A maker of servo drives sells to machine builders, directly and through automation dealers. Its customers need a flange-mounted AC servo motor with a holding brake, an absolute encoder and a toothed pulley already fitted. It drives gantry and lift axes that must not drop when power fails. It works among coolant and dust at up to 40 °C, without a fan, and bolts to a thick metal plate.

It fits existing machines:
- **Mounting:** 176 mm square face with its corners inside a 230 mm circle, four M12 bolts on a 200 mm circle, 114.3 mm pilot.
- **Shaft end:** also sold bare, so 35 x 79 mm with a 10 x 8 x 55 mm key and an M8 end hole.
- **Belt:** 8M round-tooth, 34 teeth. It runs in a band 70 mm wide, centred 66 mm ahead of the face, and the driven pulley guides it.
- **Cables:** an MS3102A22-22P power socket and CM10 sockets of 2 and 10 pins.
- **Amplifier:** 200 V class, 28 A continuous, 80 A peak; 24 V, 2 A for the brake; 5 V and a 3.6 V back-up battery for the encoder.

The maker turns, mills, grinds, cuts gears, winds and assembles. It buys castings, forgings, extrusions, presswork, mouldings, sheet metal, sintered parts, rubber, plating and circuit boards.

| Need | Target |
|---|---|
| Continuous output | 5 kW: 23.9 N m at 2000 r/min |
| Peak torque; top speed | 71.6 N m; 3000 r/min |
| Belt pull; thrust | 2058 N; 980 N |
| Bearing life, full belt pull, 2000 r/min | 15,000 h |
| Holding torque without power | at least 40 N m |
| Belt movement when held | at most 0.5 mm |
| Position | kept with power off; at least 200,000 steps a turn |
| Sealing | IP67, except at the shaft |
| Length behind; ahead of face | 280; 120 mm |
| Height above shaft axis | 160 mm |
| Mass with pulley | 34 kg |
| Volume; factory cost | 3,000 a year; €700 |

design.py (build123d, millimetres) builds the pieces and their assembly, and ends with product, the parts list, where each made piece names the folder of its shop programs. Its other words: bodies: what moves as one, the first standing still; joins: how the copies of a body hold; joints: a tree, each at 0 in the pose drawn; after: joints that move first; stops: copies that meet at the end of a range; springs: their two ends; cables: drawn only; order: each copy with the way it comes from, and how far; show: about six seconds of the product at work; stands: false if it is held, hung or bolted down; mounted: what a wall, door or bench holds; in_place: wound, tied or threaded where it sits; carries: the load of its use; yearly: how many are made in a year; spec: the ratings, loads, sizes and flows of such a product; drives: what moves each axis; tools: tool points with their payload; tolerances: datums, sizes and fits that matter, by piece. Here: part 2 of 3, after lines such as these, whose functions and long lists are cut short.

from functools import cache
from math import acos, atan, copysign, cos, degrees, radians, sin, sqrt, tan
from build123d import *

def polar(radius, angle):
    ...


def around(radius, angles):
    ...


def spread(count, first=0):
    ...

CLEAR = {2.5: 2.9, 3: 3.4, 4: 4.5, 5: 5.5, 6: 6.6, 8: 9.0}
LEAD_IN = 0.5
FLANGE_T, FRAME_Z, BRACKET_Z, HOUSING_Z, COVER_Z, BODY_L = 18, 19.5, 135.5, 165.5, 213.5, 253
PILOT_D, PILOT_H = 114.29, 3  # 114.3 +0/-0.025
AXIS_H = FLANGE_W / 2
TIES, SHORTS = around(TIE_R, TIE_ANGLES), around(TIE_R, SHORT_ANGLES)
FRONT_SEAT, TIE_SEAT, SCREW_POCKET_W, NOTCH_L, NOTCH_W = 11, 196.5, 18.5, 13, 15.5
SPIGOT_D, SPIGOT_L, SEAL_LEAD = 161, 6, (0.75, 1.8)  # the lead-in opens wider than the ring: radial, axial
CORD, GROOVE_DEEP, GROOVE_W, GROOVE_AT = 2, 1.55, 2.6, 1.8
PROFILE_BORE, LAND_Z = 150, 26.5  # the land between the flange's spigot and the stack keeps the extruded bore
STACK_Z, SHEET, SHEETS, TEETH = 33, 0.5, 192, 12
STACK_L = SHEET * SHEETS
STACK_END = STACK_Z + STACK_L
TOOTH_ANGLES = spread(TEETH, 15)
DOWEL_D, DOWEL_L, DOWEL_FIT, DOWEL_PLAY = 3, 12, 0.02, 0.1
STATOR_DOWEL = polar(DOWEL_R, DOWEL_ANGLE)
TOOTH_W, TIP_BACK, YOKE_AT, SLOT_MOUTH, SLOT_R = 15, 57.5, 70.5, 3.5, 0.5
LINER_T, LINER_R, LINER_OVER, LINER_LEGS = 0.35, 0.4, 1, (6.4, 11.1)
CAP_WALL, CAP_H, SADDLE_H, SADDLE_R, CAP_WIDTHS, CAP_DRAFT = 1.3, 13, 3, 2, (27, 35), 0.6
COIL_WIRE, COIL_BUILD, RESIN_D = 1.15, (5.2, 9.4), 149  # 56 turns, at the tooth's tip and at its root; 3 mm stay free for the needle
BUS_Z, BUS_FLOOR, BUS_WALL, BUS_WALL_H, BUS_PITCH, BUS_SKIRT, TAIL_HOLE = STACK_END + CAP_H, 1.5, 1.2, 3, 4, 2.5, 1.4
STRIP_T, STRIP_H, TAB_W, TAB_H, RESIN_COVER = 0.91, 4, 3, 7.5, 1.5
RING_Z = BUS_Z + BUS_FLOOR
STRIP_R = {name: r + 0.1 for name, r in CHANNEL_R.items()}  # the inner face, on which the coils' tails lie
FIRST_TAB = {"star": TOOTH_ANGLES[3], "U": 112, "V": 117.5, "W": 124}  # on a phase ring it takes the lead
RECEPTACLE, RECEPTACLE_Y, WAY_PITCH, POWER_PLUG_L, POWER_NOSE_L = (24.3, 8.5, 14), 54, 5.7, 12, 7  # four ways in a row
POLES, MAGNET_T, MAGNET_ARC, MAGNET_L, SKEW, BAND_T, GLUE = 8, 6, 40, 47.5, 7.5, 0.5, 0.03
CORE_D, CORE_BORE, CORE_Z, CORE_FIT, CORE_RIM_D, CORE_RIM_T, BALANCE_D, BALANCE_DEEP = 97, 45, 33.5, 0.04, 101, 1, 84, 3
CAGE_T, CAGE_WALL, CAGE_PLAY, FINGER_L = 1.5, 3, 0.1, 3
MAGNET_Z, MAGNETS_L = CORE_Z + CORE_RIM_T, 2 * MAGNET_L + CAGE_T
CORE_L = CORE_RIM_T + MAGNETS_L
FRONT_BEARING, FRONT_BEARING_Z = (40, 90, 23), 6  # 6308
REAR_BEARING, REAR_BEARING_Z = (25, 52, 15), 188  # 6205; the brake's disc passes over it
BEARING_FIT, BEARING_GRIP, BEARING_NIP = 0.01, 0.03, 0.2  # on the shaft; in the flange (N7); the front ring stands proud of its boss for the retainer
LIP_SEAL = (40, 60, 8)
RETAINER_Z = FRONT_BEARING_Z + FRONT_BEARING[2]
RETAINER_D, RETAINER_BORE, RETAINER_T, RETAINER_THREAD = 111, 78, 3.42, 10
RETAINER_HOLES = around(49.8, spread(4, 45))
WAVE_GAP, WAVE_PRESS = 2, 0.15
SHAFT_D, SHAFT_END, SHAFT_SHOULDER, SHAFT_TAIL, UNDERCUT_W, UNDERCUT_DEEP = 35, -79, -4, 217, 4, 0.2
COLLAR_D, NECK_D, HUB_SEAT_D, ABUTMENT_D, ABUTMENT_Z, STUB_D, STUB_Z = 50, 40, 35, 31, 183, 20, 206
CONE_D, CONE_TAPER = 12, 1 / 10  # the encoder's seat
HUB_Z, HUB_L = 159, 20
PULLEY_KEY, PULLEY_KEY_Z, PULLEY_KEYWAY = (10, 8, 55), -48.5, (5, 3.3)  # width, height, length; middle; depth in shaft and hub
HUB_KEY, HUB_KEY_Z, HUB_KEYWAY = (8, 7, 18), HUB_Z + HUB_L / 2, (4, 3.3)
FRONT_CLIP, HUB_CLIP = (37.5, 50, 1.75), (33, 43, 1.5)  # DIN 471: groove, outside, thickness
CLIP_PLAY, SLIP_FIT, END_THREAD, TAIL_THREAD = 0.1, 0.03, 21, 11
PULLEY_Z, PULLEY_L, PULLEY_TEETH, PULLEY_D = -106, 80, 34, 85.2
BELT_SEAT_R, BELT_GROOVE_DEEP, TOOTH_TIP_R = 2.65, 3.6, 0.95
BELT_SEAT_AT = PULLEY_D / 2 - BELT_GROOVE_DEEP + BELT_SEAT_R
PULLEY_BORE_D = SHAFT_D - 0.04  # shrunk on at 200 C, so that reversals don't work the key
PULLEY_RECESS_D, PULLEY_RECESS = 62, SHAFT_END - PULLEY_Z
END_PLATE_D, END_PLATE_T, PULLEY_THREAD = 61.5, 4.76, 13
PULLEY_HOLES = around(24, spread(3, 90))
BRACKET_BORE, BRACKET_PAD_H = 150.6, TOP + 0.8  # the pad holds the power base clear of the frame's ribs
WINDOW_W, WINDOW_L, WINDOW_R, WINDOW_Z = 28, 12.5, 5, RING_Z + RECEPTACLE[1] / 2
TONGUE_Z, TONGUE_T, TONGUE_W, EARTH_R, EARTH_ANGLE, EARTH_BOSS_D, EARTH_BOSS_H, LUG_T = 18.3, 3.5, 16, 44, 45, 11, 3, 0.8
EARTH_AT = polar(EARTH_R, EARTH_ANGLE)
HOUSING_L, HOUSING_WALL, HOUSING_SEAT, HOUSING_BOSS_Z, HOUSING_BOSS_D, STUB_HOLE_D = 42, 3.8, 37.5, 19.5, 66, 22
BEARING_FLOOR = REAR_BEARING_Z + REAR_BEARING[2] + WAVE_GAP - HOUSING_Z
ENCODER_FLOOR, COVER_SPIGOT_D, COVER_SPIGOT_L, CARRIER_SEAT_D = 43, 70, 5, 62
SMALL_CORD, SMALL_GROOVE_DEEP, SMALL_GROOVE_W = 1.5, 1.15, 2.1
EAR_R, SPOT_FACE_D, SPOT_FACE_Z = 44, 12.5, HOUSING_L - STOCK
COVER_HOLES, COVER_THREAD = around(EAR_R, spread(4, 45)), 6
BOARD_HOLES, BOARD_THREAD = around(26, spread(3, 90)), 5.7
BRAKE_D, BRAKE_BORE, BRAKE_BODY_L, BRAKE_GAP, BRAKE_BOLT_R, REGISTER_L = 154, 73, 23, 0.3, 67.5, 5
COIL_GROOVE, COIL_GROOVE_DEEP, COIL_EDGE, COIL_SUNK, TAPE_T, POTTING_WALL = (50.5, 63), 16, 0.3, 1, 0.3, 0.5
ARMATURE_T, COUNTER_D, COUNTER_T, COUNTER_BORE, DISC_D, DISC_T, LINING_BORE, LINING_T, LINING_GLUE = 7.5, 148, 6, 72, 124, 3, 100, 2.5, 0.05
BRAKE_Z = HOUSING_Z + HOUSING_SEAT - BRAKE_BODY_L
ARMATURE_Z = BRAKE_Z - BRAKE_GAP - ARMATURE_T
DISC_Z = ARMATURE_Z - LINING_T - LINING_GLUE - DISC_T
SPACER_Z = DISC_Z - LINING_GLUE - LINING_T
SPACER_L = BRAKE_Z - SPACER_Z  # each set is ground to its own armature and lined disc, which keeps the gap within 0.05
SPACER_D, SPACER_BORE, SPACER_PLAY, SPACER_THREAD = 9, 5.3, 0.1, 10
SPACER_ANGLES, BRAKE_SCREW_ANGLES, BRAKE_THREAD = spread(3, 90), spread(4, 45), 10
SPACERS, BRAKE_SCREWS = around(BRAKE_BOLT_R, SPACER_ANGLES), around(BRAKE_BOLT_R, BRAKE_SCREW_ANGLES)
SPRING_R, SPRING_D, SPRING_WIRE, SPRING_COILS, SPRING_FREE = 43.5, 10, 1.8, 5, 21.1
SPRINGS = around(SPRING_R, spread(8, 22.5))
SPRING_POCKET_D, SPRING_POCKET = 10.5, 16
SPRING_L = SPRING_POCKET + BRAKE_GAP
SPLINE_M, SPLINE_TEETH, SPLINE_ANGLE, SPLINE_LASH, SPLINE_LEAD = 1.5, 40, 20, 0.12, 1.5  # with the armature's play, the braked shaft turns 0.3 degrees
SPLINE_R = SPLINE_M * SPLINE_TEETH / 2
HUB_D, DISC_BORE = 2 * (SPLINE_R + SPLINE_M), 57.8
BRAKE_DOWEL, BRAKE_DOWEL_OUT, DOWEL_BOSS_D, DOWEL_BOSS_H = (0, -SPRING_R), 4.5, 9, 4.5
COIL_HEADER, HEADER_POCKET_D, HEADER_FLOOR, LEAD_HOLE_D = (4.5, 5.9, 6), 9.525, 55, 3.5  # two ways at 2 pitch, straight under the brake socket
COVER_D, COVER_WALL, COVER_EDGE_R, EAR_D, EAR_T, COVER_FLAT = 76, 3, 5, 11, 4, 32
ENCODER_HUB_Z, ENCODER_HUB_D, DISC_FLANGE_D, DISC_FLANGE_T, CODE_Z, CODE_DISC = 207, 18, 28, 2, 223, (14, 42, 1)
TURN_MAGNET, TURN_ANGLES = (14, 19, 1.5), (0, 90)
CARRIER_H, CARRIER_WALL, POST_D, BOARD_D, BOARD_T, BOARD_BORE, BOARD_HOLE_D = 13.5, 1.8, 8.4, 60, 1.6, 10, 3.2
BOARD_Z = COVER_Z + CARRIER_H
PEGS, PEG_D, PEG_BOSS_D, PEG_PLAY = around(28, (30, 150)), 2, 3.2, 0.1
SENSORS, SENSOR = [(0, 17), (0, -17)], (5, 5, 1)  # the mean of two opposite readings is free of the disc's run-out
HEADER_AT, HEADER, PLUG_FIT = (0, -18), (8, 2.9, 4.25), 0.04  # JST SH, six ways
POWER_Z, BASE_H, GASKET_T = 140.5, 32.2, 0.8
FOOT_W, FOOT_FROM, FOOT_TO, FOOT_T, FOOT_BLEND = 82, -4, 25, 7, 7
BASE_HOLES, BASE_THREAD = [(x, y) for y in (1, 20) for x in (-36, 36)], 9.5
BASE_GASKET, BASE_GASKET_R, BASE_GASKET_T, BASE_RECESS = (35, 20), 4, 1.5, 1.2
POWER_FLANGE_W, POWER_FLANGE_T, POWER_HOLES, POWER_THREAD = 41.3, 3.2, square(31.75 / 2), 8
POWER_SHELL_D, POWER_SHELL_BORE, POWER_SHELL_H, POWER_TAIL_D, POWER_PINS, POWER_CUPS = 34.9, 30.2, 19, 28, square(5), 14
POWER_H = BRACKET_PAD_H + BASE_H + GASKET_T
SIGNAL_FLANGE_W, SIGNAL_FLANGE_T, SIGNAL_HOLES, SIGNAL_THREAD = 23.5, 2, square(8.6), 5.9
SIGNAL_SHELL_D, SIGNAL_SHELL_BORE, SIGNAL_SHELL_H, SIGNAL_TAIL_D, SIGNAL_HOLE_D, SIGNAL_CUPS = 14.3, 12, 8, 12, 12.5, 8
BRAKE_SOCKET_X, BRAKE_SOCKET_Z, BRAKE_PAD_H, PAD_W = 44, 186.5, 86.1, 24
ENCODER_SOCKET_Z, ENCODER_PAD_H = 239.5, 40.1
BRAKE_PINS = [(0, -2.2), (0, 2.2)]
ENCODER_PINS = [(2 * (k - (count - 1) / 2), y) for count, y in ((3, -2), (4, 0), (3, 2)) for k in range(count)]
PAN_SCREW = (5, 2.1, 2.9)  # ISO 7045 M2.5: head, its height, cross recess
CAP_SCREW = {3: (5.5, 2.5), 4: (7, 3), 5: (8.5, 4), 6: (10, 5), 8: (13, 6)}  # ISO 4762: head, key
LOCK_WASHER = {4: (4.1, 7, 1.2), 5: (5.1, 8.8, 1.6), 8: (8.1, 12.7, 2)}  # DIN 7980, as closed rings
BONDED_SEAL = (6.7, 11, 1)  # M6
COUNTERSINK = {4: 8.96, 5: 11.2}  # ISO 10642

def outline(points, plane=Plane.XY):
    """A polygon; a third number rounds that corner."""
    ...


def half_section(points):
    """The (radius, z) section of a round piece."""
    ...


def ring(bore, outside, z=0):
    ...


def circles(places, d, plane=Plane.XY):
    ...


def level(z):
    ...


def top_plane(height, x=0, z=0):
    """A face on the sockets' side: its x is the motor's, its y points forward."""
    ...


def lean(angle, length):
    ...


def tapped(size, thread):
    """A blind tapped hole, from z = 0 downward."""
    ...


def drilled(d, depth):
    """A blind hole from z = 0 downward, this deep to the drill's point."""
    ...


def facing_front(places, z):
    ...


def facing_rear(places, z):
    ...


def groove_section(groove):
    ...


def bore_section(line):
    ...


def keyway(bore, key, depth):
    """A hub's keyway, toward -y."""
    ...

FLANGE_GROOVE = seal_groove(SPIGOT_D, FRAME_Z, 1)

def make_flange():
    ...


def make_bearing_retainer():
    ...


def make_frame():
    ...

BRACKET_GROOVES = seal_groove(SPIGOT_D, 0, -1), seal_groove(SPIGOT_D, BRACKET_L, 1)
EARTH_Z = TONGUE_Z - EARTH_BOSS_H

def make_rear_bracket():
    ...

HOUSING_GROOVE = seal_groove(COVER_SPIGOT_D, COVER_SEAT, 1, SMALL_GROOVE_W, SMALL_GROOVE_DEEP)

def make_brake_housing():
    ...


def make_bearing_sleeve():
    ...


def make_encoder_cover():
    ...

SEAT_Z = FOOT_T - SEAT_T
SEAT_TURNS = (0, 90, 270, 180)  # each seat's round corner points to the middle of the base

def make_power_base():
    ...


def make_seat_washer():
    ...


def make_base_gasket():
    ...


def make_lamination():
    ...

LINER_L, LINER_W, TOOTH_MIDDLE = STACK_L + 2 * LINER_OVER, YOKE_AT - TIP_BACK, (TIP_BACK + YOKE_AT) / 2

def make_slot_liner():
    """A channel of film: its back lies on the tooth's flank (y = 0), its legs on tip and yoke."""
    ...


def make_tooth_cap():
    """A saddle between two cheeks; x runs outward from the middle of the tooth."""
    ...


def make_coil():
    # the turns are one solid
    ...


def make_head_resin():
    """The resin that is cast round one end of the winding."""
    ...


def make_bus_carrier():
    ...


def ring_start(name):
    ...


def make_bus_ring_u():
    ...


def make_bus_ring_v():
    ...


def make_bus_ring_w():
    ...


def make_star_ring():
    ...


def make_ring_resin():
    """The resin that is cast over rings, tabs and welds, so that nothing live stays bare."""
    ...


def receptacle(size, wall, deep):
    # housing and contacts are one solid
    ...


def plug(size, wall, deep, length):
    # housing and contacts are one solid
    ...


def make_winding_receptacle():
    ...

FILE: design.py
def make_winding_plug():
    return plug(RECEPTACLE, 1, POWER_NOSE_L, POWER_PLUG_L)


# ======== Rotor


def steps(start, rows, edge=LEAD_IN):
    """The (radius, z) line of a shaft that grows from its end at start through (diameter, z) rows, each step chamfered."""
    line, z = [], start
    for d, to in rows:
        way = 1 if to > z else -1
        line += [(d / 2 - edge, z), (d / 2, z + way * edge), (d / 2, to)]
        z = to
    return line


def cone_r(z):
    return (CONE_D - CONE_TAPER * (z - STUB_Z)) / 2


CORE_SEAT = (CORE_Z + BALANCE_DEEP, CORE_Z + CORE_L - BALANCE_DEEP)
FRONT_SEATS = [(SHAFT_D, SHAFT_SHOULDER), (FRONT_BEARING[0] + BEARING_FIT, RETAINER_Z), (COLLAR_D, CORE_SEAT[0])]
REAR_SEATS = [(STUB_D, REAR_BEARING_Z + REAR_BEARING[2]), (REAR_BEARING[0] + BEARING_FIT, REAR_BEARING_Z), (ABUTMENT_D, ABUTMENT_Z),
              (HUB_SEAT_D - SLIP_FIT, HUB_Z), (NECK_D, CORE_SEAT[1]), (CORE_BORE + CORE_FIT, CORE_SEAT[0])]
CONE = [(cone_r(SHAFT_TAIL) - LEAD_IN, SHAFT_TAIL), *[(cone_r(z), z) for z in (SHAFT_TAIL - LEAD_IN, STUB_Z)]]
UNDERCUT = (SHAFT_D / 2 - UNDERCUT_DEEP, SHAFT_SHOULDER - UNDERCUT_W, SHAFT_SHOULDER)
CLIP_GROOVES = [(FRONT_CLIP[0] / 2, FRONT_BEARING_Z - FRONT_CLIP[2] - CLIP_PLAY, FRONT_BEARING_Z),
                (HUB_CLIP[0] / 2, HUB_Z + HUB_L, HUB_Z + HUB_L + HUB_CLIP[2] + CLIP_PLAY)]
KEY_SEATS = [(PULLEY_KEY, PULLEY_KEY_Z, SHAFT_D / 2 - PULLEY_KEYWAY[0]), (HUB_KEY, HUB_KEY_Z, HUB_SEAT_D / 2 - HUB_KEYWAY[0])]
END_CENTRE_D, TAIL_CENTRE_D = 11, 5.5


def key_plane(z, floor):
    return Plane((0, -floor, z), x_dir=(0, 0, 1), z_dir=(0, -1, 0))


def centre_hole(d):
    """A 60 degree centre, from z = 0 downward."""
    return half_section([(0, 0), (d / 2, 0), (0, -d / 2 / tan(radians(30)))])


def make_shaft():
    with BuildPart() as shaft:
        revolve(bore_section(steps(SHAFT_END, FRONT_SEATS) + (CONE + steps(STUB_Z, REAR_SEATS))[::-1]), Axis.Z)
        for groove in (*CLIP_GROOVES, UNDERCUT):
            revolve(groove_section(groove), Axis.Z, mode=Mode.SUBTRACT)
        for (width, height, length), z, floor in KEY_SEATS:
            with BuildSketch(key_plane(z, floor)):
                SlotOverall(length, width)
            extrude(amount=height, mode=Mode.SUBTRACT)
        for place, size, thread, centre in ((facing_front([(0, 0)], SHAFT_END)[0], 8, END_THREAD, END_CENTRE_D),
                                            (facing_rear([(0, 0)], SHAFT_TAIL)[0], 4, TAIL_THREAD, TAIL_CENTRE_D)):
            add(place * tapped(size, thread), mode=Mode.SUBTRACT)
            revolve(place * centre_hole(centre), Axis.Z, mode=Mode.SUBTRACT)
    return shaft.part


def sleeve(bore, outside, length, inner=LEAD_IN, outer=LEAD_IN):
    """The section of a ring with all four edges chamfered."""
    a, b = bore / 2, outside / 2
    return half_section([(a + inner, 0), (b - outer, 0), (b, outer), (b, length - outer), (b - outer, length), (a + inner, length), (a, length - inner), (a, inner)])


CORE_OUTSIDE = [(CORE_D / 2 - LEAD_IN, CORE_L), (CORE_D / 2, CORE_L - LEAD_IN), (CORE_D / 2, CORE_RIM_T), (CORE_RIM_D / 2, CORE_RIM_T), (CORE_RIM_D / 2, 0)]


def core_end(z, way, bore=CORE_BORE / 2):
    """The (radius, z) line of a balancing recess and the bore's lead-in."""
    floor = z + way * BALANCE_DEEP
    return [(BALANCE_D / 2, z), (BALANCE_D / 2, floor), (CORE_BORE / 2 + 2 * LEAD_IN, floor), (bore, floor + way * (CORE_BORE / 2 + 2 * LEAD_IN - bore))]


def make_rotor_core():
    with BuildPart() as core:
        revolve(half_section([*CORE_OUTSIDE, *core_end(0, 1), *core_end(CORE_L, -1)[::-1]]), Axis.Z)
    return core.part


def make_magnet_cage():
    """A ring between the two rows of magnets; its fingers set their pitch and their skew."""
    inner, gap = (CORE_D + CAGE_PLAY) / 2, 360 / POLES - MAGNET_ARC
    with BuildPart() as cage:
        extrude(ring(2 * inner, 2 * (inner + CAGE_WALL)), CAGE_T)
        for z, way, skew in ((0, -1, 0), (CAGE_T, 1, SKEW)):
            with BuildSketch(level(z)):
                with PolarLocations(inner + CAGE_WALL / 2, POLES, skew - gap / 2):
                    Rectangle(CAGE_WALL - 0.2, inner * radians(gap) - CAGE_PLAY)
            extrude(amount=way * FINGER_L)
        tips = cage.edges().group_by(Axis.Z)
        chamfer(tips[0] + tips[-1], LEAD_IN)
    return cage.part


def make_magnet():
    inner = CORE_D / 2 + GLUE
    with BuildPart() as magnet:
        revolve(half_section([(inner, 0), (CORE_D / 2 + MAGNET_T, 0), (CORE_D / 2 + MAGNET_T, MAGNET_L), (inner, MAGNET_L)]), Axis.Z, MAGNET_ARC)
    return magnet.part


def make_magnet_band():
    with BuildPart() as band:
        extrude(ring(CORE_D + 2 * MAGNET_T, CORE_D + 2 * (MAGNET_T + BAND_T)), MAGNETS_L)
    return band.part


# ======== Pulley

PULLEY_BORE = [(PULLEY_RECESS_D / 2 + LEAD_IN, 0), (PULLEY_RECESS_D / 2, LEAD_IN), (PULLEY_RECESS_D / 2, PULLEY_RECESS), (PULLEY_BORE_D / 2, PULLEY_RECESS),
               (PULLEY_BORE_D / 2, PULLEY_L - LEAD_IN), (PULLEY_BORE_D / 2 + LEAD_IN, PULLEY_L)]


def pulley_outline():
    with BuildSketch() as teeth:
        Circle(PULLEY_D / 2)
        with PolarLocations(BELT_SEAT_AT, PULLEY_TEETH):
            Circle(BELT_SEAT_R, mode=Mode.SUBTRACT)
        fillet([v for v in teeth.vertices() if Vector(v).length > PULLEY_D / 2 - 0.01], TOOTH_TIP_R)
    return teeth.sketch


def make_pulley():
    with BuildPart() as pulley:
        extrude(pulley_outline(), PULLEY_L, dir=(0, 0, 1))
        revolve(sleeve(SHAFT_D - 2, PULLEY_D + 0.2, PULLEY_L, outer=LEAD_IN + 0.1), Axis.Z, mode=Mode.INTERSECT)
        revolve(bore_section(PULLEY_BORE), Axis.Z, mode=Mode.SUBTRACT)
        extrude(keyway(SHAFT_D, PULLEY_KEY, PULLEY_KEYWAY[1]), PULLEY_L, dir=(0, 0, 1), mode=Mode.SUBTRACT)
        with Locations(*facing_front(PULLEY_HOLES, PULLEY_RECESS)):
            add(tapped(5, PULLEY_THREAD), mode=Mode.SUBTRACT)
    return pulley.part


def make_end_plate():
    with BuildPart() as plate:
        extrude(ring(CLEAR[8], END_PLATE_D), END_PLATE_T)
        extrude(circles(PULLEY_HOLES, CLEAR[5]), END_PLATE_T, mode=Mode.SUBTRACT)
    return plate.part


# ======== Brake

COIL_HEADER_AT = (BRAKE_SOCKET_X, HEADER_FLOOR, BRAKE_SOCKET_Z)
HEADER_PLANE = top_plane(HEADER_FLOOR, BRAKE_SOCKET_X, BRAKE_SOCKET_Z - BRAKE_Z)
LEAD_HOLE_DEEP, DOWEL_SEAT_DEEP = 14, DOWEL_L - BRAKE_DOWEL_OUT + 1.5


def make_magnet_body():
    with BuildPart() as body:
        revolve(sleeve(BRAKE_BORE, BRAKE_D, BRAKE_BODY_L), Axis.Z)
        extrude(ring(*[2 * r for r in COIL_GROOVE]), COIL_GROOVE_DEEP, mode=Mode.SUBTRACT)
        chamfer([e for e in body.edges().filter_by(GeomType.CIRCLE).group_by(Axis.Z)[0] if round(e.radius, 2) in COIL_GROOVE], COIL_EDGE)
        extrude(circles(SPRINGS, SPRING_POCKET_D), SPRING_POCKET, mode=Mode.SUBTRACT)
        with Locations(*facing_front(SPACERS, 0)):
            add(tapped(5, SPACER_THREAD), mode=Mode.SUBTRACT)
        with Locations(*facing_rear(BRAKE_SCREWS, BRAKE_BODY_L)):
            add(tapped(6, BRAKE_THREAD), mode=Mode.SUBTRACT)
        with Locations(*facing_rear([BRAKE_DOWEL], BRAKE_BODY_L)):
            add(drilled(DOWEL_D - DOWEL_FIT, DOWEL_SEAT_DEEP), mode=Mode.SUBTRACT)
        extrude(circles([(0, 0)], HEADER_POCKET_D, HEADER_PLANE), BRAKE_D / 2, mode=Mode.SUBTRACT)
        extrude(circles([(0, 0)], LEAD_HOLE_D, HEADER_PLANE), -LEAD_HOLE_DEEP, mode=Mode.SUBTRACT)
    return body.part


def coil_section(inset):
    """The section of the taped coil in its groove, less an inset on the three sides that face the steel."""
    (inner, outer), side = COIL_GROOVE, POTTING_WALL + inset
    return half_section([(inner + side, COIL_SUNK), (outer - side, COIL_SUNK), (outer - side, COIL_GROOVE_DEEP - inset), (inner + side, COIL_GROOVE_DEEP - inset)])


def make_brake_coil():
    with BuildPart() as coil:
        revolve(coil_section(TAPE_T), Axis.Z)
    return coil.part


def make_coil_tape():
    with BuildPart() as tape:
        revolve(coil_section(0), Axis.Z)
        revolve(coil_section(TAPE_T), Axis.Z, mode=Mode.SUBTRACT)
    return tape.part


def make_coil_potting():
    with BuildPart() as potting:
        extrude(ring(*[2 * r for r in COIL_GROOVE], POTTING_WALL), COIL_GROOVE_DEEP - POTTING_WALL)
        revolve(coil_section(0), Axis.Z, mode=Mode.SUBTRACT)
    return potting.part


def make_coil_header():
    return receptacle(COIL_HEADER, 0.5, 4.5)


def make_coil_plug():
    return plug(COIL_HEADER, 0.5, 4.5, 2)


def armature_outline(stock=0):
    """Three notches guide the armature on the spacers and take its torque."""
    with BuildSketch() as sketch:
        add(ring(BRAKE_BORE, BRAKE_D))
        with PolarLocations(BRAKE_BOLT_R + 5, len(SPACERS), SPACER_ANGLES[0]):
            SlotCenterToCenter(10, SPACER_D + SPACER_PLAY - 2 * stock, mode=Mode.SUBTRACT)
    return sketch.sketch


def make_armature():
    with BuildPart() as armature:
        extrude(armature_outline(), ARMATURE_T)
    return armature.part


def make_counter_plate():
    with BuildPart() as plate:
        extrude(ring(COUNTER_BORE, COUNTER_D), COUNTER_T)
        with Locations(*facing_front(SPACERS, 0)):
            CounterSinkHole(CLEAR[5] / 2, COUNTERSINK[5] / 2, counter_sink_angle=90)
    return plate.part


def make_spacer():
    with BuildPart() as spacer:
        revolve(sleeve(SPACER_BORE, SPACER_D, SPACER_L, inner=0.1, outer=0.3), Axis.Z)
    return spacer.part


def make_brake_spring():
    with BuildPart() as spring:
        extrude(ring(SPRING_D - 2 * SPRING_WIRE, SPRING_D), SPRING_L)
    return spring.part


def spline_outline(root, tip, lash=0, root_r=0.2):
    """Involute teeth between two radii, with a gap on +x; each tooth is thinner by the lash."""
    pressure = lambda r: acos(min(1, SPLINE_R * cos(radians(SPLINE_ANGLE)) / r))
    involute = lambda r: degrees(tan(pressure(r)) - pressure(r))
    flank = [polar(r, 90 / SPLINE_TEETH + degrees(lash / 2 / SPLINE_R) + involute(r) - involute(SPLINE_R)) for r in (root, SPLINE_R, tip + 0.2)]
    with BuildSketch() as gap:
        with BuildLine():
            for side in (1, -1):
                ThreePointArc(*[(x, side * y) for x, y in flank])
            for x, y in flank[::2]:
                Line((x, y), (x, -y))
        make_face()
        fillet(gap.vertices().sort_by(Axis.X)[:2], root_r)
    with BuildSketch() as teeth:
        Circle(tip)
        with PolarLocations(0, SPLINE_TEETH):
            add(gap.sketch, mode=Mode.SUBTRACT)
    return teeth.sketch


def disc_hole():
    return spline_outline(DISC_BORE / 2, HUB_D / 2 + 0.3)


def make_brake_hub():
    with BuildPart() as hub:
        extrude(spline_outline(SPLINE_R - 1.25 * SPLINE_M, HUB_D / 2, SPLINE_LASH, 0.35 * SPLINE_M), HUB_L, dir=(0, 0, 1))
        revolve(sleeve(HUB_SEAT_D, HUB_D + 0.2, HUB_L, outer=SPLINE_LEAD + 0.1), Axis.Z, mode=Mode.INTERSECT)
        extrude(keyway(HUB_SEAT_D, HUB_KEY, HUB_KEYWAY[1]), HUB_L, dir=(0, 0, 1), mode=Mode.SUBTRACT)
    return hub.part


def make_brake_disc():
    with BuildPart() as disc:
        with BuildSketch():
            Circle(DISC_D / 2)
            add(disc_hole(), mode=Mode.SUBTRACT)
        extrude(amount=DISC_T)
    return disc.part


def make_brake_lining():
    with BuildPart() as lining:
        extrude(ring(LINING_BORE, DISC_D), LINING_T)
    return lining.part


# ======== Encoder

# The hub is drawn tight on the shaft's cone. The disc is centred by its own pattern, to 0.005, while its glue cures on the hub.
HUB_SEAT, HUB_FLOOR = CODE_Z - ENCODER_HUB_Z, SHAFT_TAIL + 1 - ENCODER_HUB_Z
HUB_TOP = HUB_SEAT + CODE_DISC[2] + TURN_MAGNET[2]
ENCODER_HUB_OUT = [(ENCODER_HUB_D / 2 - 0.3, 0), (ENCODER_HUB_D / 2, 0.3), (ENCODER_HUB_D / 2, HUB_SEAT - DISC_FLANGE_T), (DISC_FLANGE_D / 2, HUB_SEAT - DISC_FLANGE_T),
                   (DISC_FLANGE_D / 2, HUB_SEAT), (CODE_DISC[0] / 2 - 0.05, HUB_SEAT), (CODE_DISC[0] / 2 - 0.05, HUB_TOP)]
ENCODER_HUB_IN = [(cone_r(ENCODER_HUB_Z) + 0.3, 0), *[(cone_r(ENCODER_HUB_Z + z), z) for z in (0.3, HUB_FLOOR)], (CLEAR[4] / 2, HUB_FLOOR), (CLEAR[4] / 2, HUB_TOP)]


def make_encoder_hub():
    with BuildPart() as hub:
        revolve(half_section(ENCODER_HUB_OUT + ENCODER_HUB_IN[::-1]), Axis.Z)
    return hub.part


def make_code_disc():
    with BuildPart() as disc:
        extrude(ring(*CODE_DISC[:2]), CODE_DISC[2])
    return disc.part


def make_turn_magnet():
    with BuildPart() as magnet:
        extrude(ring(*TURN_MAGNET[:2]), TURN_MAGNET[2])
    return magnet.part


CARRIER_R, CARRIER_DRAFT = CARRIER_SEAT_D / 2 - 0.1, 0.6
GATE_FLAT = CARRIER_SEAT_D / 2 - 0.7  # a flat behind one post keeps the gate's vestige clear of the seat


def make_board_carrier():
    with BuildPart() as carrier:
        slope = lean(CARRIER_DRAFT, CARRIER_H)
        revolve(half_section([(CARRIER_R, 0), (CARRIER_R - slope, CARRIER_H), (CARRIER_R - CARRIER_WALL + slope, CARRIER_H), (CARRIER_R - CARRIER_WALL, 0)]), Axis.Z)
        extrude(circles(BOARD_HOLES, POST_D), CARRIER_H, taper=CARRIER_DRAFT)
        extrude(circles(PEGS, PEG_BOSS_D), CARRIER_H, taper=CARRIER_DRAFT)
        fillet([e for e in carrier.edges() if e.geom_type == GeomType.BSPLINE], CARRIER_WALL / 3)
        extrude(circles(BOARD_HOLES, CLEAR[3]), CARRIER_H, taper=-CARRIER_DRAFT, mode=Mode.SUBTRACT)
        split(bisect_by=top_plane(GATE_FLAT).rotated((CARRIER_DRAFT, 0, 0)), keep=Keep.BOTTOM)
        extrude(circles(PEGS, PEG_D - PEG_PLAY, level(CARRIER_H)), BOARD_T + LEAD_IN)
        chamfer(carrier.edges().group_by(Axis.Z)[-1], 0.3)
    return carrier.part


def make_encoder_board():
    with BuildPart() as board:
        extrude(ring(BOARD_BORE, BOARD_D), BOARD_T)
        extrude(circles(BOARD_HOLES, BOARD_HOLE_D), BOARD_T, mode=Mode.SUBTRACT)
        extrude(circles(PEGS, PEG_D), BOARD_T, mode=Mode.SUBTRACT)
    return board.part


def make_optical_sensor():
    with BuildPart() as sensor:
        Box(*SENSOR, align=(Align.CENTER, Align.CENTER, Align.MAX))
    return sensor.part


def make_board_header():
    with BuildPart() as header:
        Box(*HEADER, align=(Align.CENTER, Align.CENTER, Align.MIN))
        with BuildSketch(level(HEADER[2])):
            Rectangle(HEADER[0] - 1, HEADER[1] - 0.9)
        extrude(amount=-3, mode=Mode.SUBTRACT)
    return header.part


def make_lead_plug():
    with BuildPart() as plug:
        Box(HEADER[0] - 1 + PLUG_FIT, HEADER[1] - 0.9, 3, align=(Align.CENTER, Align.CENTER, Align.MAX))
        Box(HEADER[0], HEADER[1], 2, align=(Align.CENTER, Align.CENTER, Align.MIN))
    return plug.part


# ======== Sockets: the underside of the flange is z = 0


def socket_flange(width, radius, holes, d):
    with BuildSketch() as sketch:
        RectangleRounded(width, width, radius)
        add(circles(holes, d), mode=Mode.SUBTRACT)
    return sketch.sketch


POWER_INSERT, POWER_PIN_D = 3.5, 3.6


def make_power_socket():
    # shell and insulating insert are one solid, and the 1-3/8-18 UNEF thread is a row of rings
    top, r, bore, pitch = POWER_FLANGE_T + POWER_SHELL_H, POWER_SHELL_D / 2, POWER_SHELL_BORE / 2, 25.4 / 18
    thread = [p for k in range(9) for p in ((r - 0.8, top - 2 - k * pitch), (r, top - 2 - (k + 0.45) * pitch), (r, top - 2 - (k + 0.55) * pitch))]
    with BuildPart() as socket:
        extrude(socket_flange(POWER_FLANGE_W, 4, POWER_HOLES, 3.2), POWER_FLANGE_T)
        revolve(half_section([(0, -8), (0, POWER_INSERT), (bore - 2, POWER_INSERT), (bore - 2, POWER_INSERT + 1.5), (bore, POWER_INSERT + 1.5), (bore, top),
                              (r - 1.1, top), (r - 0.8, top - 0.3), *thread, (r - 0.8, top - 2 - 9 * pitch), (r - 0.8, 0), (POWER_TAIL_D / 2, 0),
                              (POWER_TAIL_D / 2, -8)]), Axis.Z)
        with BuildSketch(level(POWER_INSERT)):  # the polarising key
            with Locations((0, -bore + 0.5)):
                Rectangle(1.6, 2.2)
        extrude(amount=top - POWER_INSERT - 2)
        extrude(circles(POWER_PINS, 7, level(POWER_INSERT)), 1)
        extrude(circles(POWER_PINS, POWER_PIN_D, level(-8)), 14, mode=Mode.SUBTRACT)
    return socket.part


def contact(d, cup, tip):
    with BuildPart() as pin:
        revolve(half_section([(0, -cup), (d / 2, -cup), (d / 2, tip, 0.48 * d), (0, tip)]), Axis.Z)
    return pin.part


def make_power_pin():
    return contact(POWER_PIN_D, POWER_CUPS, POWER_FLANGE_T + POWER_SHELL_H - 4)


SIGNAL_INSERT_D = 10.5

def signal_shell():
    top, r, bore = SIGNAL_FLANGE_T + SIGNAL_SHELL_H, SIGNAL_SHELL_D / 2, SIGNAL_SHELL_BORE / 2
    with BuildPart() as shell:
        extrude(socket_flange(SIGNAL_FLANGE_W, 2.5, SIGNAL_HOLES, 2.7), SIGNAL_FLANGE_T)
        revolve(half_section([(0, -5), (0, top), (r - 0.3, top), (r, top - 0.3), (r, top - 2.5), (r - 0.5, top - 2.5), (r - 0.5, top - 4.5), (r, top - 4.5),
                              (r, 0), (SIGNAL_TAIL_D / 2, 0), (SIGNAL_TAIL_D / 2, -5)]), Axis.Z)
        revolve(bore_section([(SIGNAL_INSERT_D / 2, -5), (SIGNAL_INSERT_D / 2, 2), (bore, 2), (bore, top)]), Axis.Z, mode=Mode.SUBTRACT)
        with BuildSketch(level(2)):  # polarising keys
            with PolarLocations(bore, 2, 45, 200):
                Rectangle(1.4, 1)
        extrude(amount=top - 3)
    return shell.part


def signal_insert(pins, d):
    with BuildPart() as insert:
        extrude(circles([(0, 0)], SIGNAL_INSERT_D, level(-5)), 7)
        extrude(circles(pins, d, level(-5)), 7, mode=Mode.SUBTRACT)
    return insert.part


def make_brake_socket():
    return signal_shell()


def make_encoder_socket():
    return signal_shell()


def make_brake_insert():
    return signal_insert(BRAKE_PINS, 1.5)


def make_encoder_insert():
    return signal_insert(ENCODER_PINS, 0.9)


def make_brake_pin():
    return contact(1.5, SIGNAL_CUPS, 7)


def make_encoder_pin():
    return contact(0.9, SIGNAL_CUPS, 7)


GASKET_FREE = 1  # squeezed to GASKET_T


def socket_gasket(width, radius, holes, d, bore):
    with BuildPart() as gasket:
        extrude(socket_flange(width, radius, holes, d), GASKET_FREE / 2, both=True)
        Hole(bore / 2)
    return gasket.part


def make_power_gasket():
    return socket_gasket(POWER_FLANGE_W, 4, POWER_HOLES, 3.2, POWER_TAIL_D + 0.5)


def make_signal_gasket():
    return socket_gasket(SIGNAL_FLANGE_W, 2.5, SIGNAL_HOLES, 2.7, SIGNAL_HOLE_D)


# ======== Standard parts


def shank(d, length):
    tip = min(0.12 * d, 0.6)
    return [(0, -length), (d / 2 - tip, -length), (d / 2, tip - length)]


def screw(d, length, head, key, deep):
    with BuildPart() as bolt:
        revolve(half_section([*shank(d, length), *head, (0, head[-1][1])]), Axis.Z)
        with BuildSketch(level(head[-1][1])):
            RegularPolygon(key / 2, 6, major_radius=False)
        extrude(amount=-deep, mode=Mode.SUBTRACT)
    return bolt.part


def cap_screw(d, length):
    head, key = CAP_SCREW[d]
    return screw(d, length, [(d / 2, 0), (head / 2, 0), (head / 2, 0.9 * d), (head / 2 - 0.09 * d, d)], key, 0.55 * d)


def countersunk_screw(d, length):
    return screw(d, length, [(d / 2, (d - COUNTERSINK[d]) / 2), (COUNTERSINK[d] / 2, 0)], CAP_SCREW[d - 1][1], 0.44 * d)


def pan_screw(d, length):
    head, height, cross = PAN_SCREW
    with BuildPart() as bolt:
        revolve(half_section([*shank(d, length), (d / 2, 0), (head / 2, 0), (head / 2, height, 0.55 * height), (0, height)]), Axis.Z)
        for side in (0, 90):
            extrude(outline([(-cross / 2, height), (-0.2 * cross, 0.3 * height), (0.2 * cross, 0.3 * height), (cross / 2, height)], Plane.XZ.rotated((0, 0, side))),
                    0.11 * cross, both=True, mode=Mode.SUBTRACT)
    return bolt.part


def lock_washer(size):
    bore, outside, thick = LOCK_WASHER[size]
    with BuildPart() as washer:
        revolve(sleeve(bore, outside, thick, inner=0.1, outer=0.2), Axis.Z)
    return washer.part


def make_dowel():
    with BuildPart() as dowel:
        Cylinder(DOWEL_D / 2, DOWEL_L, align=(Align.CENTER, Align.CENTER, Align.MIN))
        chamfer(dowel.edges().filter_by(GeomType.CIRCLE), 0.3)
    return dowel.part


def make_bonded_seal():
    with BuildPart() as seal:
        extrude(ring(*BONDED_SEAL[:2]), BONDED_SEAL[2])
    return seal.part


def bearing_ring(size, inner):
    # one ring of a sealed ball bearing; the seals and a torus for the balls go with the outer one
    bore, outside, width = size
    a, b = bore / 2 + (outside - bore) * 0.16, outside / 2 - (outside - bore) * 0.13
    ball = 0.8 * (b - a)
    with BuildPart() as race:
        if inner:
            revolve(sleeve(bore, 2 * a, width, inner=1, outer=0.2), Axis.Z)
            with Locations((0, 0, width / 2)):
                Torus((a + b) / 2, ball + 0.03, mode=Mode.SUBTRACT)
        else:
            revolve(sleeve(2 * b, outside, width, inner=0.2, outer=1), Axis.Z)
            extrude(ring(2 * a + 0.2, 2 * b + 0.2, 0.6), width - 1.2)
            with Locations((0, 0, width / 2)):
                Torus((a + b) / 2, ball)
    return race.part


def o_ring(groove, cord):
    with BuildPart() as seal:
        Torus(groove[0] + cord / 2, cord / 2)
    return seal.part


def make_lip_seal():
    a, b, width = LIP_SEAL[0] / 2, LIP_SEAL[1] / 2 + 0.1, LIP_SEAL[2]
    with BuildPart() as seal:
        revolve(half_section([(a + 1, 0), (b, 0), (b, width - 0.6), (b - 0.6, width), (b - 2, width), (b - 2, 2), (a + 3, 2), (a + 3, width - 1.5),
                              (a + 0.8, width - 1.5), (a - 0.15, width - 3), (a + 1, 2.5)]), Axis.Z)
    return seal.part


def circlip(size):
    groove, outside, thick = size
    with BuildPart() as clip:
        with BuildSketch():
            add(ring(groove, outside))
            with Locations((0, outside / 2)):
                Rectangle(3, outside - groove + 4, mode=Mode.SUBTRACT)
            add(circles(around((groove + outside) / 4, (80, 100)), 2.5), mode=Mode.SUBTRACT)
        extrude(amount=thick)
    return clip.part


def make_wave_spring():
    """Four waves with a gap; its crests stand into the bearing and the housing by its preload."""
    r, wide, thick = REAR_BEARING[1] / 2 - 2.6, 4.5, 0.6
    rise = (WAVE_GAP + 2 * WAVE_PRESS - thick) / 2
    with BuildPart() as spring:
        for k in range(49):
            angle = 24 + 356 * k / 48
            with BuildSketch(Plane((*polar(r, angle), rise * sin(radians(4 * angle - 90))), x_dir=(*polar(1, angle), 0), z_dir=(*polar(1, angle - 90), 0))):
                Rectangle(wide, thick)
        loft()
    return spring.part


def parallel_key(size):
    width, height, length = size
    with BuildPart() as key:
        with BuildSketch():
            SlotOverall(length, width)
        extrude(amount=height)
    return key.part


LUG_L, LUG_BARREL_Z = 13, -1.7


def make_earth_lug():
    with BuildPart() as lug:
        with BuildSketch():
            SlotCenterPoint((0, 2), (0, 4), 8)
            Circle(4.3 / 2, mode=Mode.SUBTRACT)
        extrude(amount=LUG_T)
        extrude(circles([(0, LUG_BARREL_Z)], 5, Plane.XZ.offset(-7)), 7 - LUG_L)
    return lug.part


# ======== Places

MOTOR = Plane((0, 0, AXIS_H), x_dir=(-1, 0, 0), z_dir=(0, 1, 0)).location
FLIP = Rot(180, 0, 0)


def at(z, place=(0, 0), turn=0):
    return MOTOR * Location((*place, z), (0, 0, turn))


def upright(x, height, z, place=(0, 0), turn=0):
    """A place on the sockets' side, with z up and y rearward."""
    return Location((place[0] - x, place[1] + z, AXIS_H + height), (0, 0, turn))


def point(x, y, z):
    return [-x, z, AXIS_H + y]


def way(x, y, z):
    return [-x, z, y]


def on_tooth(angle, z, across=0):
    return at(z, turn=angle) * Pos(TOOTH_MIDDLE, across, 0)


def groove_middle(groove, z):
    return at(z + (groove[1] + groove[2]) / 2)


STACK_MIDDLE = STACK_Z + STACK_L / 2
RECEPTACLE_AT = (0, RECEPTACLE_Y, WINDOW_Z)
POWER_AT = (0, POWER_H, POWER_Z)
BRAKE_AT = (BRAKE_SOCKET_X, BRAKE_PAD_H + GASKET_T, BRAKE_SOCKET_Z)
ENCODER_AT = (0, ENCODER_PAD_H + GASKET_T, ENCODER_SOCKET_Z)
UNDER = Pos(0, 0, -GASKET_T / 2)
M8_WASHER, M5_WASHER, M4_WASHER = (LOCK_WASHER[size][2] for size in (8, 5, 4))
PLATE_Z = SHAFT_END - END_PLATE_T

if __name__ == "__main__":
    lamination, dowel, liner, cap, coil, magnet = make_lamination(), make_dowel(), make_slot_liner(), make_tooth_cap(), make_coil(), make_magnet()
    resin, spacer, spring, lining, seat_washer = make_head_resin(), make_spacer(), make_brake_spring(), make_brake_lining(), make_seat_washer()
    power_pin, brake_pin, encoder_pin, signal_gasket = make_power_pin(), make_brake_pin(), make_encoder_pin(), make_signal_gasket()
    sensor = make_optical_sensor()
    front_screw, bracket_screw, tie_screw, brake_screw = cap_screw(8, 25), cap_screw(8, 50), cap_screw(8, 80), cap_screw(6, 12)
    base_screw, cover_screw, board_screw, plate_screw = cap_screw(5, 16), cap_screw(4, 10), cap_screw(3, 20), cap_screw(5, 16)
    power_screw, signal_screw, retainer_screw, spacer_screw = cap_screw(3, 10), pan_screw(2.5, 8), countersunk_screw(4, 12), countersunk_screw(5, 30)
    washer_m8, washer_m5, washer_m4, bonded_seal, body_ring = lock_washer(8), lock_washer(5), lock_washer(4), make_bonded_seal(), o_ring(BRACKET_GROOVES[0], CORD)
    assembly = Compound(children=[
        at(0) * make_flange(),  # Flange-1
        at(FRAME_Z) * make_frame(),  # Frame-1
        at(BRACKET_Z) * make_rear_bracket(),  # Rear bracket-1
        at(HOUSING_Z) * make_brake_housing(),  # Brake housing-1
        at(COVER_Z) * make_encoder_cover(),  # Encoder cover-1
        *[groove_middle(groove, z) * body_ring for groove, z in zip((FLANGE_GROOVE, *BRACKET_GROOVES), (0, BRACKET_Z, BRACKET_Z))],  # Body O-ring
        groove_middle(HOUSING_GROOVE, HOUSING_Z) * o_ring(HOUSING_GROOVE, SMALL_CORD),  # Cover O-ring-1
        *[at(FRONT_SEAT, p) * FLIP * washer_m8 for p in TIES],  # Lock washer M8
        *[at(HOUSING_Z, p) * washer_m8 for p in SHORTS],  # Lock washer M8
        *[at(TIE_SEAT, p) * washer_m8 for p in TIES],  # Lock washer M8
        *[at(FRONT_SEAT - M8_WASHER, p) * FLIP * front_screw for p in TIES],  # Front screw
        *[at(HOUSING_Z + M8_WASHER, p) * bracket_screw for p in SHORTS],  # Bracket screw
        *[at(TIE_SEAT + M8_WASHER, p) * tie_screw for p in TIES],  # Housing screw
        *[at(COVER_Z + EAR_T, p) * washer_m4 for p in COVER_HOLES],  # Lock washer M4
        *[at(COVER_Z + EAR_T + M4_WASHER, p) * cover_screw for p in COVER_HOLES],  # Cover screw

        *[at(STACK_Z + k * SHEET) * lamination for k in range(SHEETS)],  # Lamination
        at(LAND_Z, STATOR_DOWEL) * dowel,  # Stator dowel-1
        *[on_tooth(a, STACK_MIDDLE, side * TOOTH_W / 2) * Rot(90 - 90 * side, 0, 0) * liner for a in TOOTH_ANGLES for side in (1, -1)],  # Slot liner
        *[on_tooth(a, STACK_Z) * FLIP * cap for a in TOOTH_ANGLES],  # Tooth cap
        *[on_tooth(a, STACK_END) * cap for a in TOOTH_ANGLES],  # Tooth cap
        *[on_tooth(a, STACK_MIDDLE) * coil for a in TOOTH_ANGLES],  # Coil
        *[place * resin for place in (at(STACK_Z) * FLIP, at(STACK_END))],  # Head resin
        at(BUS_Z) * make_bus_carrier(),  # Bus carrier-1
        at(RING_Z, turn=ring_start("U")) * make_bus_ring_u(),  # Bus ring U-1
        at(RING_Z, turn=ring_start("V")) * make_bus_ring_v(),  # Bus ring V-1
        at(RING_Z, turn=ring_start("W")) * make_bus_ring_w(),  # Bus ring W-1
        at(RING_Z, turn=ring_start("star")) * make_star_ring(),  # Star ring-1
        at(RING_Z) * make_ring_resin(),  # Ring resin-1
        upright(*RECEPTACLE_AT) * make_winding_receptacle(),  # Winding receptacle-1
        upright(*RECEPTACLE_AT) * Pos(0, 0, RECEPTACLE[2]) * make_winding_plug(),  # Winding plug-1
        at(BRACKET_Z + EARTH_Z - LUG_T, EARTH_AT, 90) * make_earth_lug(),  # Earth lug-1
        at(BRACKET_Z + EARTH_Z - LUG_T, EARTH_AT) * FLIP * washer_m4,  # Lock washer M4-5
        at(BRACKET_Z + EARTH_Z - LUG_T - M4_WASHER, EARTH_AT) * FLIP * cap_screw(4, 8),  # Earth screw-1

        at(0) * make_shaft(),  # Shaft-1
        at(CORE_Z) * make_rotor_core(),  # Rotor core-1
        *[at(z, turn=a + skew) * magnet for z, skew in ((MAGNET_Z, 0), (MAGNET_Z + MAGNET_L + CAGE_T, SKEW)) for a in spread(POLES)],  # Magnet
        at(MAGNET_Z + MAGNET_L) * make_magnet_cage(),  # Magnet cage-1
        at(MAGNET_Z) * make_magnet_band(),  # Magnet band-1
        at(FRONT_BEARING_Z) * bearing_ring(FRONT_BEARING, inner=False),  # Front bearing outer ring-1
        at(FRONT_BEARING_Z) * bearing_ring(FRONT_BEARING, inner=True),  # Front bearing inner ring-1
        at(RETAINER_Z) * make_bearing_retainer(),  # Bearing retainer-1
        *[at(RETAINER_Z + RETAINER_T, p) * retainer_screw for p in RETAINER_HOLES],  # Retainer screw
        at(FRONT_BEARING_Z - FRONT_CLIP[2]) * circlip(FRONT_CLIP),  # Bearing circlip-1
        at(-PILOT_H) * make_lip_seal(),  # Lip seal-1
        at(REAR_BEARING_Z) * bearing_ring(REAR_BEARING, inner=False),  # Rear bearing outer ring-1
        at(REAR_BEARING_Z) * bearing_ring(REAR_BEARING, inner=True),  # Rear bearing inner ring-1
        at(HOUSING_Z + HOUSING_BOSS_Z) * make_bearing_sleeve(),  # Bearing sleeve-1
        at(HOUSING_Z + BEARING_FLOOR - WAVE_GAP / 2) * make_wave_spring(),  # Wave spring-1

        MOTOR * key_plane(*KEY_SEATS[1][1:]).location * parallel_key(HUB_KEY),  # Hub key-1
        at(HUB_Z) * make_brake_hub(),  # Brake hub-1
        at(HUB_Z + HUB_L) * circlip(HUB_CLIP),  # Hub circlip-1
        at(DISC_Z) * make_brake_disc(),  # Brake disc-1
        *[at(z) * lining for z in (SPACER_Z, ARMATURE_Z - LINING_T)],  # Brake lining
        at(BRAKE_Z) * make_magnet_body(),  # Magnet body-1
        at(BRAKE_Z + BRAKE_BODY_L + BRAKE_DOWEL_OUT - DOWEL_L, BRAKE_DOWEL) * dowel,  # Brake dowel-1
        at(BRAKE_Z) * make_brake_coil(),  # Brake coil-1
        at(BRAKE_Z) * make_coil_tape(),  # Coil tape-1
        at(BRAKE_Z) * make_coil_potting(),  # Coil potting-1
        upright(*COIL_HEADER_AT) * make_coil_header(),  # Coil header-1
        upright(*COIL_HEADER_AT) * Pos(0, 0, COIL_HEADER[2]) * make_coil_plug(),  # Coil plug-1
        *[at(BRAKE_Z - BRAKE_GAP, p) * spring for p in SPRINGS],  # Brake spring
        at(ARMATURE_Z) * make_armature(),  # Armature-1
        *[at(SPACER_Z, p) * spacer for p in SPACERS],  # Spacer
        at(SPACER_Z - COUNTER_T) * make_counter_plate(),  # Counter plate-1
        *[at(SPACER_Z - COUNTER_T, p) * FLIP * spacer_screw for p in SPACERS],  # Spacer screw
        *[at(HOUSING_Z + SPOT_FACE_Z, p) * bonded_seal for p in BRAKE_SCREWS],  # Bonded seal
        *[at(HOUSING_Z + SPOT_FACE_Z + BONDED_SEAL[2], p) * brake_screw for p in BRAKE_SCREWS],  # Brake screw

        at(ENCODER_HUB_Z) * make_encoder_hub(),  # Encoder hub-1
        at(CODE_Z) * make_code_disc(),  # Code disc-1
        at(CODE_Z + CODE_DISC[2]) * make_turn_magnet(),  # Turn magnet-1
        at(ENCODER_HUB_Z + HUB_TOP) * cap_screw(4, 16),  # Hub screw-1
        at(COVER_Z) * make_board_carrier(),  # Board carrier-1
        at(BOARD_Z) * make_encoder_board(),  # Encoder board-1
        *[at(BOARD_Z, p) * sensor for p in SENSORS],  # Optical sensor
        at(BOARD_Z + BOARD_T, HEADER_AT) * make_board_header(),  # Board header-1
        at(BOARD_Z + BOARD_T + HEADER[2], HEADER_AT) * make_lead_plug(),  # Lead plug-1
        *[at(BOARD_Z + BOARD_T, p) * board_screw for p in BOARD_HOLES],  # Board screw

        upright(0, BRACKET_PAD_H + BASE_RECESS - BASE_GASKET_T, WINDOW_Z) * make_base_gasket(),  # Base gasket-1
        upright(0, BRACKET_PAD_H, POWER_Z) * make_power_base(),  # Power base-1
        *[upright(0, BRACKET_PAD_H + SEAT_Z, POWER_Z, p, turn) * seat_washer for p, turn in zip(BASE_HOLES, SEAT_TURNS)],  # Seat washer
        *[upright(0, BRACKET_PAD_H + FOOT_T, POWER_Z, p) * washer_m5 for p in BASE_HOLES],  # Lock washer M5
        *[upright(0, BRACKET_PAD_H + FOOT_T + M5_WASHER, POWER_Z, p) * base_screw for p in BASE_HOLES],  # Base screw
        upright(*POWER_AT) * UNDER * make_power_gasket(),  # Power gasket-1
        upright(*POWER_AT) * make_power_socket(),  # Power socket-1
        *[upright(*POWER_AT, p) * power_pin for p in POWER_PINS],  # Power pin
        *[upright(*POWER_AT, p) * Pos(0, 0, POWER_FLANGE_T) * power_screw for p in POWER_HOLES],  # Power socket screw
        *[upright(*place) * UNDER * signal_gasket for place in (BRAKE_AT, ENCODER_AT)],  # Signal gasket
        upright(*BRAKE_AT) * make_brake_socket(),  # Brake socket-1
        upright(*BRAKE_AT) * make_brake_insert(),  # Brake insert-1
        *[upright(*BRAKE_AT, p) * brake_pin for p in BRAKE_PINS],  # Brake pin
        upright(*ENCODER_AT) * make_encoder_socket(),  # Encoder socket-1
        upright(*ENCODER_AT) * make_encoder_insert(),  # Encoder insert-1
        *[upright(*ENCODER_AT, p) * encoder_pin for p in ENCODER_PINS],  # Encoder pin
        *[upright(*place, p) * Pos(0, 0, SIGNAL_FLANGE_T) * signal_screw for place in (BRAKE_AT, ENCODER_AT) for p in SIGNAL_HOLES],  # Signal socket screw

        MOTOR * key_plane(*KEY_SEATS[0][1:]).location * parallel_key(PULLEY_KEY),  # Pulley key-1
        at(PULLEY_Z) * make_pulley(),  # Pulley-1
        at(PLATE_Z) * make_end_plate(),  # End plate-1
        at(PLATE_Z) * FLIP * washer_m8,  # Lock washer M8-11
        at(PLATE_Z - M8_WASHER) * FLIP * front_screw,  # End screw-1
        *[at(PLATE_Z, p) * FLIP * washer_m5 for p in PULLEY_HOLES],  # Lock washer M5
        *[at(PLATE_Z - M5_WASHER, p) * FLIP * plate_screw for p in PULLEY_HOLES],  # Plate screw
    ])


def copies(name, last, first=1):
    return [f"{name}-{k}" for k in range(first, last + 1)]


def made(folder, material, finish=None, **more):
    return {"folder": folder, "material": material, **({"finish": finish} if finish else {}), **more}


def bought(name, **more):
    return {"bought": name, **more}


def band(d, z, size, **more):
    """The limits of a round face of this diameter."""
    return {"at": [d / 2, 0, z], "size": size, **more}


def put(names, toward, travel):
    return {"put": [names] if isinstance(names, str) else names, "from": toward, "travel": travel}


FRONT, REAR, ABOVE, BELOW = [0, -1, 0], [0, 1, 0], [0, 0, 1], [0, 0, -1]
BLACK, ZINC = "#1d1e22 paint", "zinc steel"
POWER_SOCKET = "panel socket MS3102A22-22P, 4 pins, 46 A 500 V"
BRAKE_SOCKET = "panel socket CM10-R2P, 2 pins, 7 A"
ENCODER_SOCKET = "panel socket CM10-R10P, 10 pins, 3 A"
BEARING_6308, BEARING_6205 = "sealed ball bearing 6308-2RS C3 40 x 90 x 23", "sealed ball bearing 6205-2RS C3 25 x 52 x 15"
RINGS = ["Bus ring U-1", "Bus ring V-1", "Bus ring W-1", "Star ring-1"]
POWER_SET = ["Power socket-1", *copies("Power pin", 4)]
BRAKE_SET = ["Brake socket-1", "Brake insert-1", *copies("Brake pin", 2)]
ENCODER_SET = ["Encoder socket-1", "Encoder insert-1", *copies("Encoder pin", 10)]
LEAD_D, LEAD_Z, BOW_Y = 2.9, RING_Z + TAB_H - 1.5, 48
CROSSING_Z = LEAD_Z + LEAD_D + 0.3  # the leads of W and earth pass behind those of U and V
SPIGOT_LAND, IN_LINE = SPIGOT_L - 1, 0.03  # where a spigot and its seat are gauged, and the zone of their axes

# Both sockets are wired as the amplifier's cables are. Seen on the pins of insert 22-22, A to D run clockwise from the key
POWER_LETTERS = dict(zip("BCDA", POWER_PINS))
POWER_CORES = [("W", "C", "black"), ("earth", "D", "green"), ("U", "A", "red"), ("V", "B", "white")]  # way by way, each with its pin of the socket
WAYS = [WAY_PITCH * (k - 1.5) for k in range(len(POWER_CORES))]
ENCODER_CORES = [(8, "red"), (4, "orange"), (5, "black"), (2, "white"), (1, "blue"), (10, "green")]  # the pins of 5 V, battery, ground, data pair, shield


def wire(d, finish, *stations):
    return {"d": d, "finish": finish, "through": [["stator", point(*place), heading] for place, heading in stations]}


def coil_tail(radius, angle):
    """A wire end from the coil's head through the carrier and up the face of its tab, to whose tip it is welded."""
    along, across = polar(radius, angle % (360 / TEETH) - TOOTH_ANGLES[0])
    bend = SADDLE_R + COIL_BUILD[0] + (COIL_BUILD[1] - COIL_BUILD[0]) * (along - TIP_BACK) / LINER_W
    aside = min(bend, max(0, abs(across) + SADDLE_R - TOOTH_W / 2 - LINER_T))
    head = STACK_END + SADDLE_H - SADDLE_R + sqrt(bend ** 2 - aside ** 2)
    return wire(COIL_WIRE, "copper", *[((*polar(radius, angle), z), REAR) for z in (head, RING_Z + TAB_H)])


def pigtail(across, pin, colour):
    """From a solder cup of the power socket to the winding's plug."""
    x, z = POWER_LETTERS[pin]
    return wire(LEAD_D, f"{colour} rubber", ((x, POWER_H - POWER_CUPS, POWER_Z + z), BELOW), ((across, RECEPTACLE_Y + RECEPTACLE[2] + POWER_PLUG_L, WINDOW_Z), BELOW))


def winding_lead(across, name, colour):
    """From the receptacle in a bow to the first tab of its ring, or to the earth lug."""
    if name == "earth":
        x, y, z = EARTH_AT[0] - LUG_L, EARTH_AT[1], BRACKET_Z + EARTH_Z - LUG_T + LUG_BARREL_Z
        radius = x - across
        u, v = polar(radius, 225)
        bow = [((across, y + radius, WINDOW_Z), BELOW), ((x + u, y + radius + v, CROSSING_Z), way(1, -1, 0)), ((x, y, z), way(1, 0, 0))]
    else:
        x, y = polar(STRIP_R[name], FIRST_TAB[name])
        z = CROSSING_Z if name == "W" else (WINDOW_Z + LEAD_Z) / 2
        bow = [((across, BOW_Y, WINDOW_Z), BELOW), (((across + x) / 2, BOW_Y - (across - x) / 2, z), way(-1, 0, 0)),
               ((x, BOW_Y, LEAD_Z), ABOVE), ((x, y, LEAD_Z), ABOVE)]
    return wire(LEAD_D, f"{colour} rubber", ((across, RECEPTACLE_Y, WINDOW_Z), BELOW), *bow)


def brake_leads(side):
    """From a solder cup of the brake socket to the plug, and sleeved from the header into the coil."""
    # the 60 mm to the plug lie coiled under the socket and are drawn straight
    x, y, z = COIL_HEADER_AT
    coil = sqrt((COIL_GROOVE[1] - POTTING_WALL - TAPE_T) ** 2 - x ** 2)
    return [wire(1.3, "yellow rubber", ((x, BRAKE_AT[1] - SIGNAL_CUPS, z + side * BRAKE_PINS[1][1]), BELOW), ((x, y + COIL_HEADER[2] + 2, z + side), BELOW)),
            wire(1, "yellow rubber", ((x, y, z + side), BELOW), ((x, coil, z + side), BELOW))]


def encoder_lead(k, pin, colour):
    """From a solder cup to the plug, in a bow that lets the cover be lifted and the plug be pulled."""
    (x, z), across, top = ENCODER_PINS[pin - 1], HEADER_AT[0] + k - (len(ENCODER_CORES) - 1) / 2, BOARD_Z + BOARD_T + HEADER[2] + 2
    return {"d": 0.8, "finish": f"{colour} rubber", "through": [
        ["stator", point(x, ENCODER_AT[1] - SIGNAL_CUPS, ENCODER_SOCKET_Z + z), BELOW], ["stator", point(-12, 20 - across, top + 7), way(-1, 0, 0)],
        ["stator", point(across - 26, 6, top + 7), BELOW], ["stator", point(-14, across - 8, top + 7), way(1, 0, 0)],
        ["stator", point(across, HEADER_AT[1] + 4, top + 7), BELOW],
        ["stator", point(across, HEADER_AT[1], top), FRONT]]}


product = {
    "name": "AC servo motor, 5 kW, with brake, encoder and toothed pulley",
    "yearly": 3000,
    "pieces": {
        "Flange": made("flange", "aluminium A356", BLACK),
        "Frame": made("frame", "aluminium 6063-T6", BLACK),
        "Rear bracket": made("rear_bracket", "aluminium A356", BLACK),
        "Brake housing": made("brake_housing", "aluminium A356", BLACK),
        "Encoder cover": made("encoder_cover", "aluminium A380", BLACK),
        "Power base": made("power_base", "aluminium A380", BLACK),
        "Seat washer": made("seat_washer", "steel DC01", ZINC),
        "Base gasket": made("base_gasket", "rubber NBR", "black rubber"),
        "Lamination": made("lamination", "electrical steel M400-50A"),
        "Slot liner": made("slot_liner", "PET", "white plastic"),
        "Tooth cap": made("tooth_cap", "PBT-GF30 V0", "#d8d0a8 plastic"),
        "Bus carrier": made("bus_carrier", "PBT-GF30 V0", "#d8d0a8 plastic"),
        "Bus ring U": made("bus_ring_u", "copper"),
        "Bus ring V": made("bus_ring_v", "copper"),
        "Bus ring W": made("bus_ring_w", "copper"),
        "Star ring": made("star_ring", "copper"),
        "Shaft": made("shaft", "steel C45"),
        "Rotor core": made("rotor_core", "mild steel S235"),
        "Magnet cage": made("magnet_cage", "PBT-GF30 V0", "#d8d0a8 plastic"),
        "Bearing sleeve": made("bearing_sleeve", "steel C45"),
        "Bearing retainer": made("bearing_retainer", "mild steel S235", ZINC),
        "Brake hub": made("brake_hub", "steel C45", "blackened steel"),
        "Brake disc": made("brake_disc", "mild steel S235"),
        "Brake lining": made("brake_lining", "bakelite", "#4a4036 plastic"),
        "Magnet body": made("magnet_body", "mild steel S235", ZINC),
        "Brake spring": made("brake_spring", "spring steel"),
        "Armature": made("armature", "mild steel S235"),
        "Spacer": made("spacer", "free-cutting steel 11SMnPb30", ZINC),
        "Counter plate": made("counter_plate", "mild steel S235"),
        "Encoder hub": made("encoder_hub", "brass C360"),
        "Board carrier": made("board_carrier", "PBT-GF30 V0", "#d8d0a8 plastic"),
        "Encoder board": made("encoder_board", "FR4", "green plastic"),
        "Pulley": made("pulley", "steel C45", "nickel"),
        "End plate": made("end_plate", "mild steel S235", ZINC),
        "Coil": bought("enamelled copper winding wire 1.15 mm class F, 56 turns", material="copper", finish="copper", grams=132),
        "Brake coil": bought("enamelled copper winding wire 0.5 mm, 540 turns in layers, 24 V 34 W", material="copper", finish="copper", grams=337),
        "Coil tape": bought("glass cloth insulating tape 0.15, class F, in two layers", material="fabric", finish="white plastic", grams=7),
